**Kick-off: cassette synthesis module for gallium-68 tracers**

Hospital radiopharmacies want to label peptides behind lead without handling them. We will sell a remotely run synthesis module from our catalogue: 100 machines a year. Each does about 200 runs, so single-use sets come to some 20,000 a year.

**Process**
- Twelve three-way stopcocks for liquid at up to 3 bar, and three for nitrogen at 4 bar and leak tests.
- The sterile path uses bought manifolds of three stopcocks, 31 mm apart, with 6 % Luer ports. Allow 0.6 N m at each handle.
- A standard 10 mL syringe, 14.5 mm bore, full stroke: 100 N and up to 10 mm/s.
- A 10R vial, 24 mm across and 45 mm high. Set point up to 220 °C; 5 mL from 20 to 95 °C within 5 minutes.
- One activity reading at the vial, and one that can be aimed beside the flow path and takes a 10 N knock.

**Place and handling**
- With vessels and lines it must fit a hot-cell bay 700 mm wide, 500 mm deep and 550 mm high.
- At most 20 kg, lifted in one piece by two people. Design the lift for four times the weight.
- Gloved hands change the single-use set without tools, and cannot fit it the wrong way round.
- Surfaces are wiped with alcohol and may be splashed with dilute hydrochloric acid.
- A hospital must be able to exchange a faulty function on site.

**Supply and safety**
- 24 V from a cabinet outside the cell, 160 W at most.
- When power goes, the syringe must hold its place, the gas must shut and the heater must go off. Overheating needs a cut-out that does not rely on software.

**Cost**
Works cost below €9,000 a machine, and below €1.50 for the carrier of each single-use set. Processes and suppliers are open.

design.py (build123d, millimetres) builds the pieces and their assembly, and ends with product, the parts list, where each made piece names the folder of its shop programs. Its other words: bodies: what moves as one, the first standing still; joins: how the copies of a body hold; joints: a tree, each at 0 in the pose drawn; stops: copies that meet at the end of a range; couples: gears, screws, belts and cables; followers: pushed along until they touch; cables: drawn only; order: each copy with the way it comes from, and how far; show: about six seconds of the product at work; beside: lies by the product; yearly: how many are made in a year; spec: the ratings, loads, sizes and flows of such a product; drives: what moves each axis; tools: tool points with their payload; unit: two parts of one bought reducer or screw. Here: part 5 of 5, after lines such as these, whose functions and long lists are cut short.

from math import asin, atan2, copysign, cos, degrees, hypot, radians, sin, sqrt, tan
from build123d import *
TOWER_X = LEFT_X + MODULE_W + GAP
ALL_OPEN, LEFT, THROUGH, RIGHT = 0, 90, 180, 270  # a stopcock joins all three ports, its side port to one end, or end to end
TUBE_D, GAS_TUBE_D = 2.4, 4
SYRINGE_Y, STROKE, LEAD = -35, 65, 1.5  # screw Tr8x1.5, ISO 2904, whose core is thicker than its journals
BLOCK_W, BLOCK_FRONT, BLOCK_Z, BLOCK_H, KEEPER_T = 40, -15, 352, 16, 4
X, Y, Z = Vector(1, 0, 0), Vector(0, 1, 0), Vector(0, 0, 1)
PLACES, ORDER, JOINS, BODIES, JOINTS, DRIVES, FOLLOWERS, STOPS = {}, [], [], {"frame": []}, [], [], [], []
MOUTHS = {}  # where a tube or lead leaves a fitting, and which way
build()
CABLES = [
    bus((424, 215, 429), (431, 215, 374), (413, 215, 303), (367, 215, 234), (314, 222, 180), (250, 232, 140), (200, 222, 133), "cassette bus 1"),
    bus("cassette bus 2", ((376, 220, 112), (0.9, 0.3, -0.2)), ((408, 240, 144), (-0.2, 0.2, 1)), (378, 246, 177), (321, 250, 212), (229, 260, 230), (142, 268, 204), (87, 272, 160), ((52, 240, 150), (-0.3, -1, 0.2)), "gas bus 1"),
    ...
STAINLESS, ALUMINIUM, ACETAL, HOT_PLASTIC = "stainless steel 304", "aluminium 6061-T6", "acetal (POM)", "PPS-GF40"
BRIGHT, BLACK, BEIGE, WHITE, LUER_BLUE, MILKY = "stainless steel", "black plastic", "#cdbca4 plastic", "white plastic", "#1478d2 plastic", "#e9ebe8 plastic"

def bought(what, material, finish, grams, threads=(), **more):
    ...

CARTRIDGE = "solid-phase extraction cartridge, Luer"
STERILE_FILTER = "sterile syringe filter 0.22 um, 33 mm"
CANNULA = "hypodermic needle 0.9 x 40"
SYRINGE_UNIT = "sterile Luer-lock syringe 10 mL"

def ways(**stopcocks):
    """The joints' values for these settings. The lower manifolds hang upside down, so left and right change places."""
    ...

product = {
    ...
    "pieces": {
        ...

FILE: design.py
        "Luer coupler": bought("male Luer-lock connector with bond stem 3.2", "PC", MILKY, 1.3),
        "Branch coupler": bought("male Luer-lock connector with bond stem 3.2 and side port", "PC", MILKY, 1.7),
        "Dip tube": bought("soft medical tube 2.4 x 1", "PVC", "#eef0ee plastic", 0.25, tube=TUBE_D),
        "Stop collar": bought("rigid solvent-bond sleeve for 2.4 tube, 4 x 3", "PVC", "clear", 0.03),
        "Reactor dip tube": bought("PTFE tube 2.4 x 1, 260 C, cut on the slant", "PTFE", "#e6e8e4 plastic", 0.4),
        "Reactor vent tube": bought("PTFE tube 2.4 x 1, 260 C, cut square", "PTFE", "#e6e8e4 plastic", 0.1),
        "Tube ferrule": bought("two-hole gripper ferrule for 2.4 tubes, PEEK, 260 C", "PEEK", BEIGE, 0.2),
        "Luer tee": bought("female Luer tee", "PC", "clear", 0.8),
        "Cartridge": bought(CARTRIDGE, "PP", "clear", 1.2),
        "Sorbent": bought(CARTRIDGE, "silica", "#efe3cf plastic", 0.1),
        "Vented spike": bought("vented vial spike, Luer", "ABS", MILKY, 3),
        "Mini spike": bought("vial withdrawal spike with air filter, Luer", "ABS", WHITE, 6),
        "Vent filter": bought("vent filter 0.2 um, 25 mm, Luer", "PP", MILKY, 3),
        "Sterile filter": bought(STERILE_FILTER, "acrylic", MILKY, 4),
        "Filter rim": bought(STERILE_FILTER, "PVC", "#f5b914 plastic", 1),
        "Needle hub": bought(CANNULA, "PP", "#e4e6c4 plastic", 0.3),
        "Needle": bought(CANNULA, STAINLESS, BRIGHT, 0.2),
        "Reactor vial": bought("vial 10R, 20 mm crimp neck", "glass", "clear", 9.5),
        "Reactor vial cap": bought("crimp cap 20 mm with centre hole, for the reactor vial", "aluminium", "aluminium", 0.8),
        "Reactor septum": bought("high-temperature septum 20 x 3, silicone, 250 C", "silicone", "#45484c rubber", 1.1),
        "Reagent vial": bought("amber vial 6R, 20 mm crimp neck", "glass", "#a8744e glass", 8),
        "Reagent cap": bought("crimp cap 20 mm with centre hole, for the reagent vial", "aluminium", "aluminium", 0.8),
        "Reagent septum": bought("septum 20 x 3, silicone", "silicone", "#c9ccc8 rubber", 1.1),
        "Product vial": bought("crimped amber vial 30 mL", "glass", "#7d584c glass", 27),
        "Product cap": bought("crimped amber vial 30 mL", "aluminium", "aluminium", 0.8),
        "Product septum": bought("crimped amber vial 30 mL", "silicone", "#8b8e8c rubber", 1.1),
        "Bottle": bought("waste bottle 125 mL with vented Luer cap", "LDPE", "#ccd5de plastic", 14),
        "Bottle cap": bought("waste bottle 125 mL with vented Luer cap", "PP", BLACK, 2.5),
        "Y piece": bought("Y connector for 4 mm tube", "PP", MILKY, 1),
        "Syringe barrel": bought(SYRINGE_UNIT, "PP", "clear", 4.5),
        "Syringe plunger": bought(SYRINGE_UNIT, "PP", MILKY, 2.5),
        "Syringe piston": bought(SYRINGE_UNIT, "rubber", "black rubber", 0.8),
        "Syringe Luer": bought("female Luer tube connector", "PP", WHITE, 0.5),
    },
    "bodies": BODIES,
    "joins": JOINS,
    "joints": JOINTS,
    "drives": DRIVES,
    "stops": STOPS,
    "followers": FOLLOWERS,
    "couples": [{"follows": "spindle", "drive": "plunger", "ratio": -360 / LEAD, "between": ["Lead screw-1", "Lead nut-1"], "unit": True}],
    "tools": [{"on": "Plunger block-1", "at": (TOWER_X, SYRINGE_Y, BLOCK_Z), "payload_kg": 0.02}],  # a full syringe; its pressure stands under "spec"
    "cables": CABLES,
    "beside": ["Bottle-1", "Product vial-1", "Luer tee-1"],
    "order": ORDER,
    "show": [
        {"move": ways(**{f"V{k}": THROUGH for k in (3, 4, 7, 8, 9, 11, 12, 13, 14, 15)}, V1=RIGHT, V2=LEFT, V6=LEFT, V10=LEFT), "seconds": 0.9},  # read the gas pressure; generator to syringe
        {"move": {"plunger": STROKE - 5}, "seconds": 0.7},
        {"move": ways(V5=LEFT), "seconds": 0.6},  # through the left cartridge into the reactor
        {"move": {"plunger": 0}, "seconds": 0.7},
        {"move": ways(V5=RIGHT, V6=THROUGH, V7=RIGHT, V10=RIGHT, V12=LEFT), "seconds": 0.6},  # from the reactor, by the branch, to the syringe
        {"move": {"plunger": STROKE - 5}, "seconds": 0.7},
        {"move": ways(V7=THROUGH, V12=THROUGH, V15=RIGHT), "seconds": 0.4},  # through the right cartridge and the sterile filter into the product vial
        {"move": {"plunger": 0}, "seconds": 0.7},
        {"move": {f"V{k}": 0 for k in range(1, 16)}, "seconds": 0.9},
    ],
    "spec": {
        "grams": 16000,
        "volts": 24,
        "watts": 160,
        "hot": {"Cartridge heater-1": 220, "Cartridge heater-2": 220},
        "loads": [{"joint": "plunger", "newtons": 100}, {"joint": "V5", "newton_metres": 0.6}],
        "mates": [["Motor plate-1", "NEMA 17"]],
        "flows": [
            {"of": "nitrogen", "bar": 4, "in": MOUTHS["V2"][0] - Z, "out": MOUTHS["V1"][0] - Z, "open": ways(V1=RIGHT, V2=LEFT), "shut": ways(V1=RIGHT, V2=THROUGH), "bore": 1},
            {"of": "water", "bar": 3, "in": MOUTHS["V5"][0] - Z, "out": MOUTHS["V4"][0] - Z, "open": ways(V4=RIGHT, V5=LEFT), "shut": ways(V4=THROUGH, V5=LEFT), "bore": 1},
        ],
    },
}
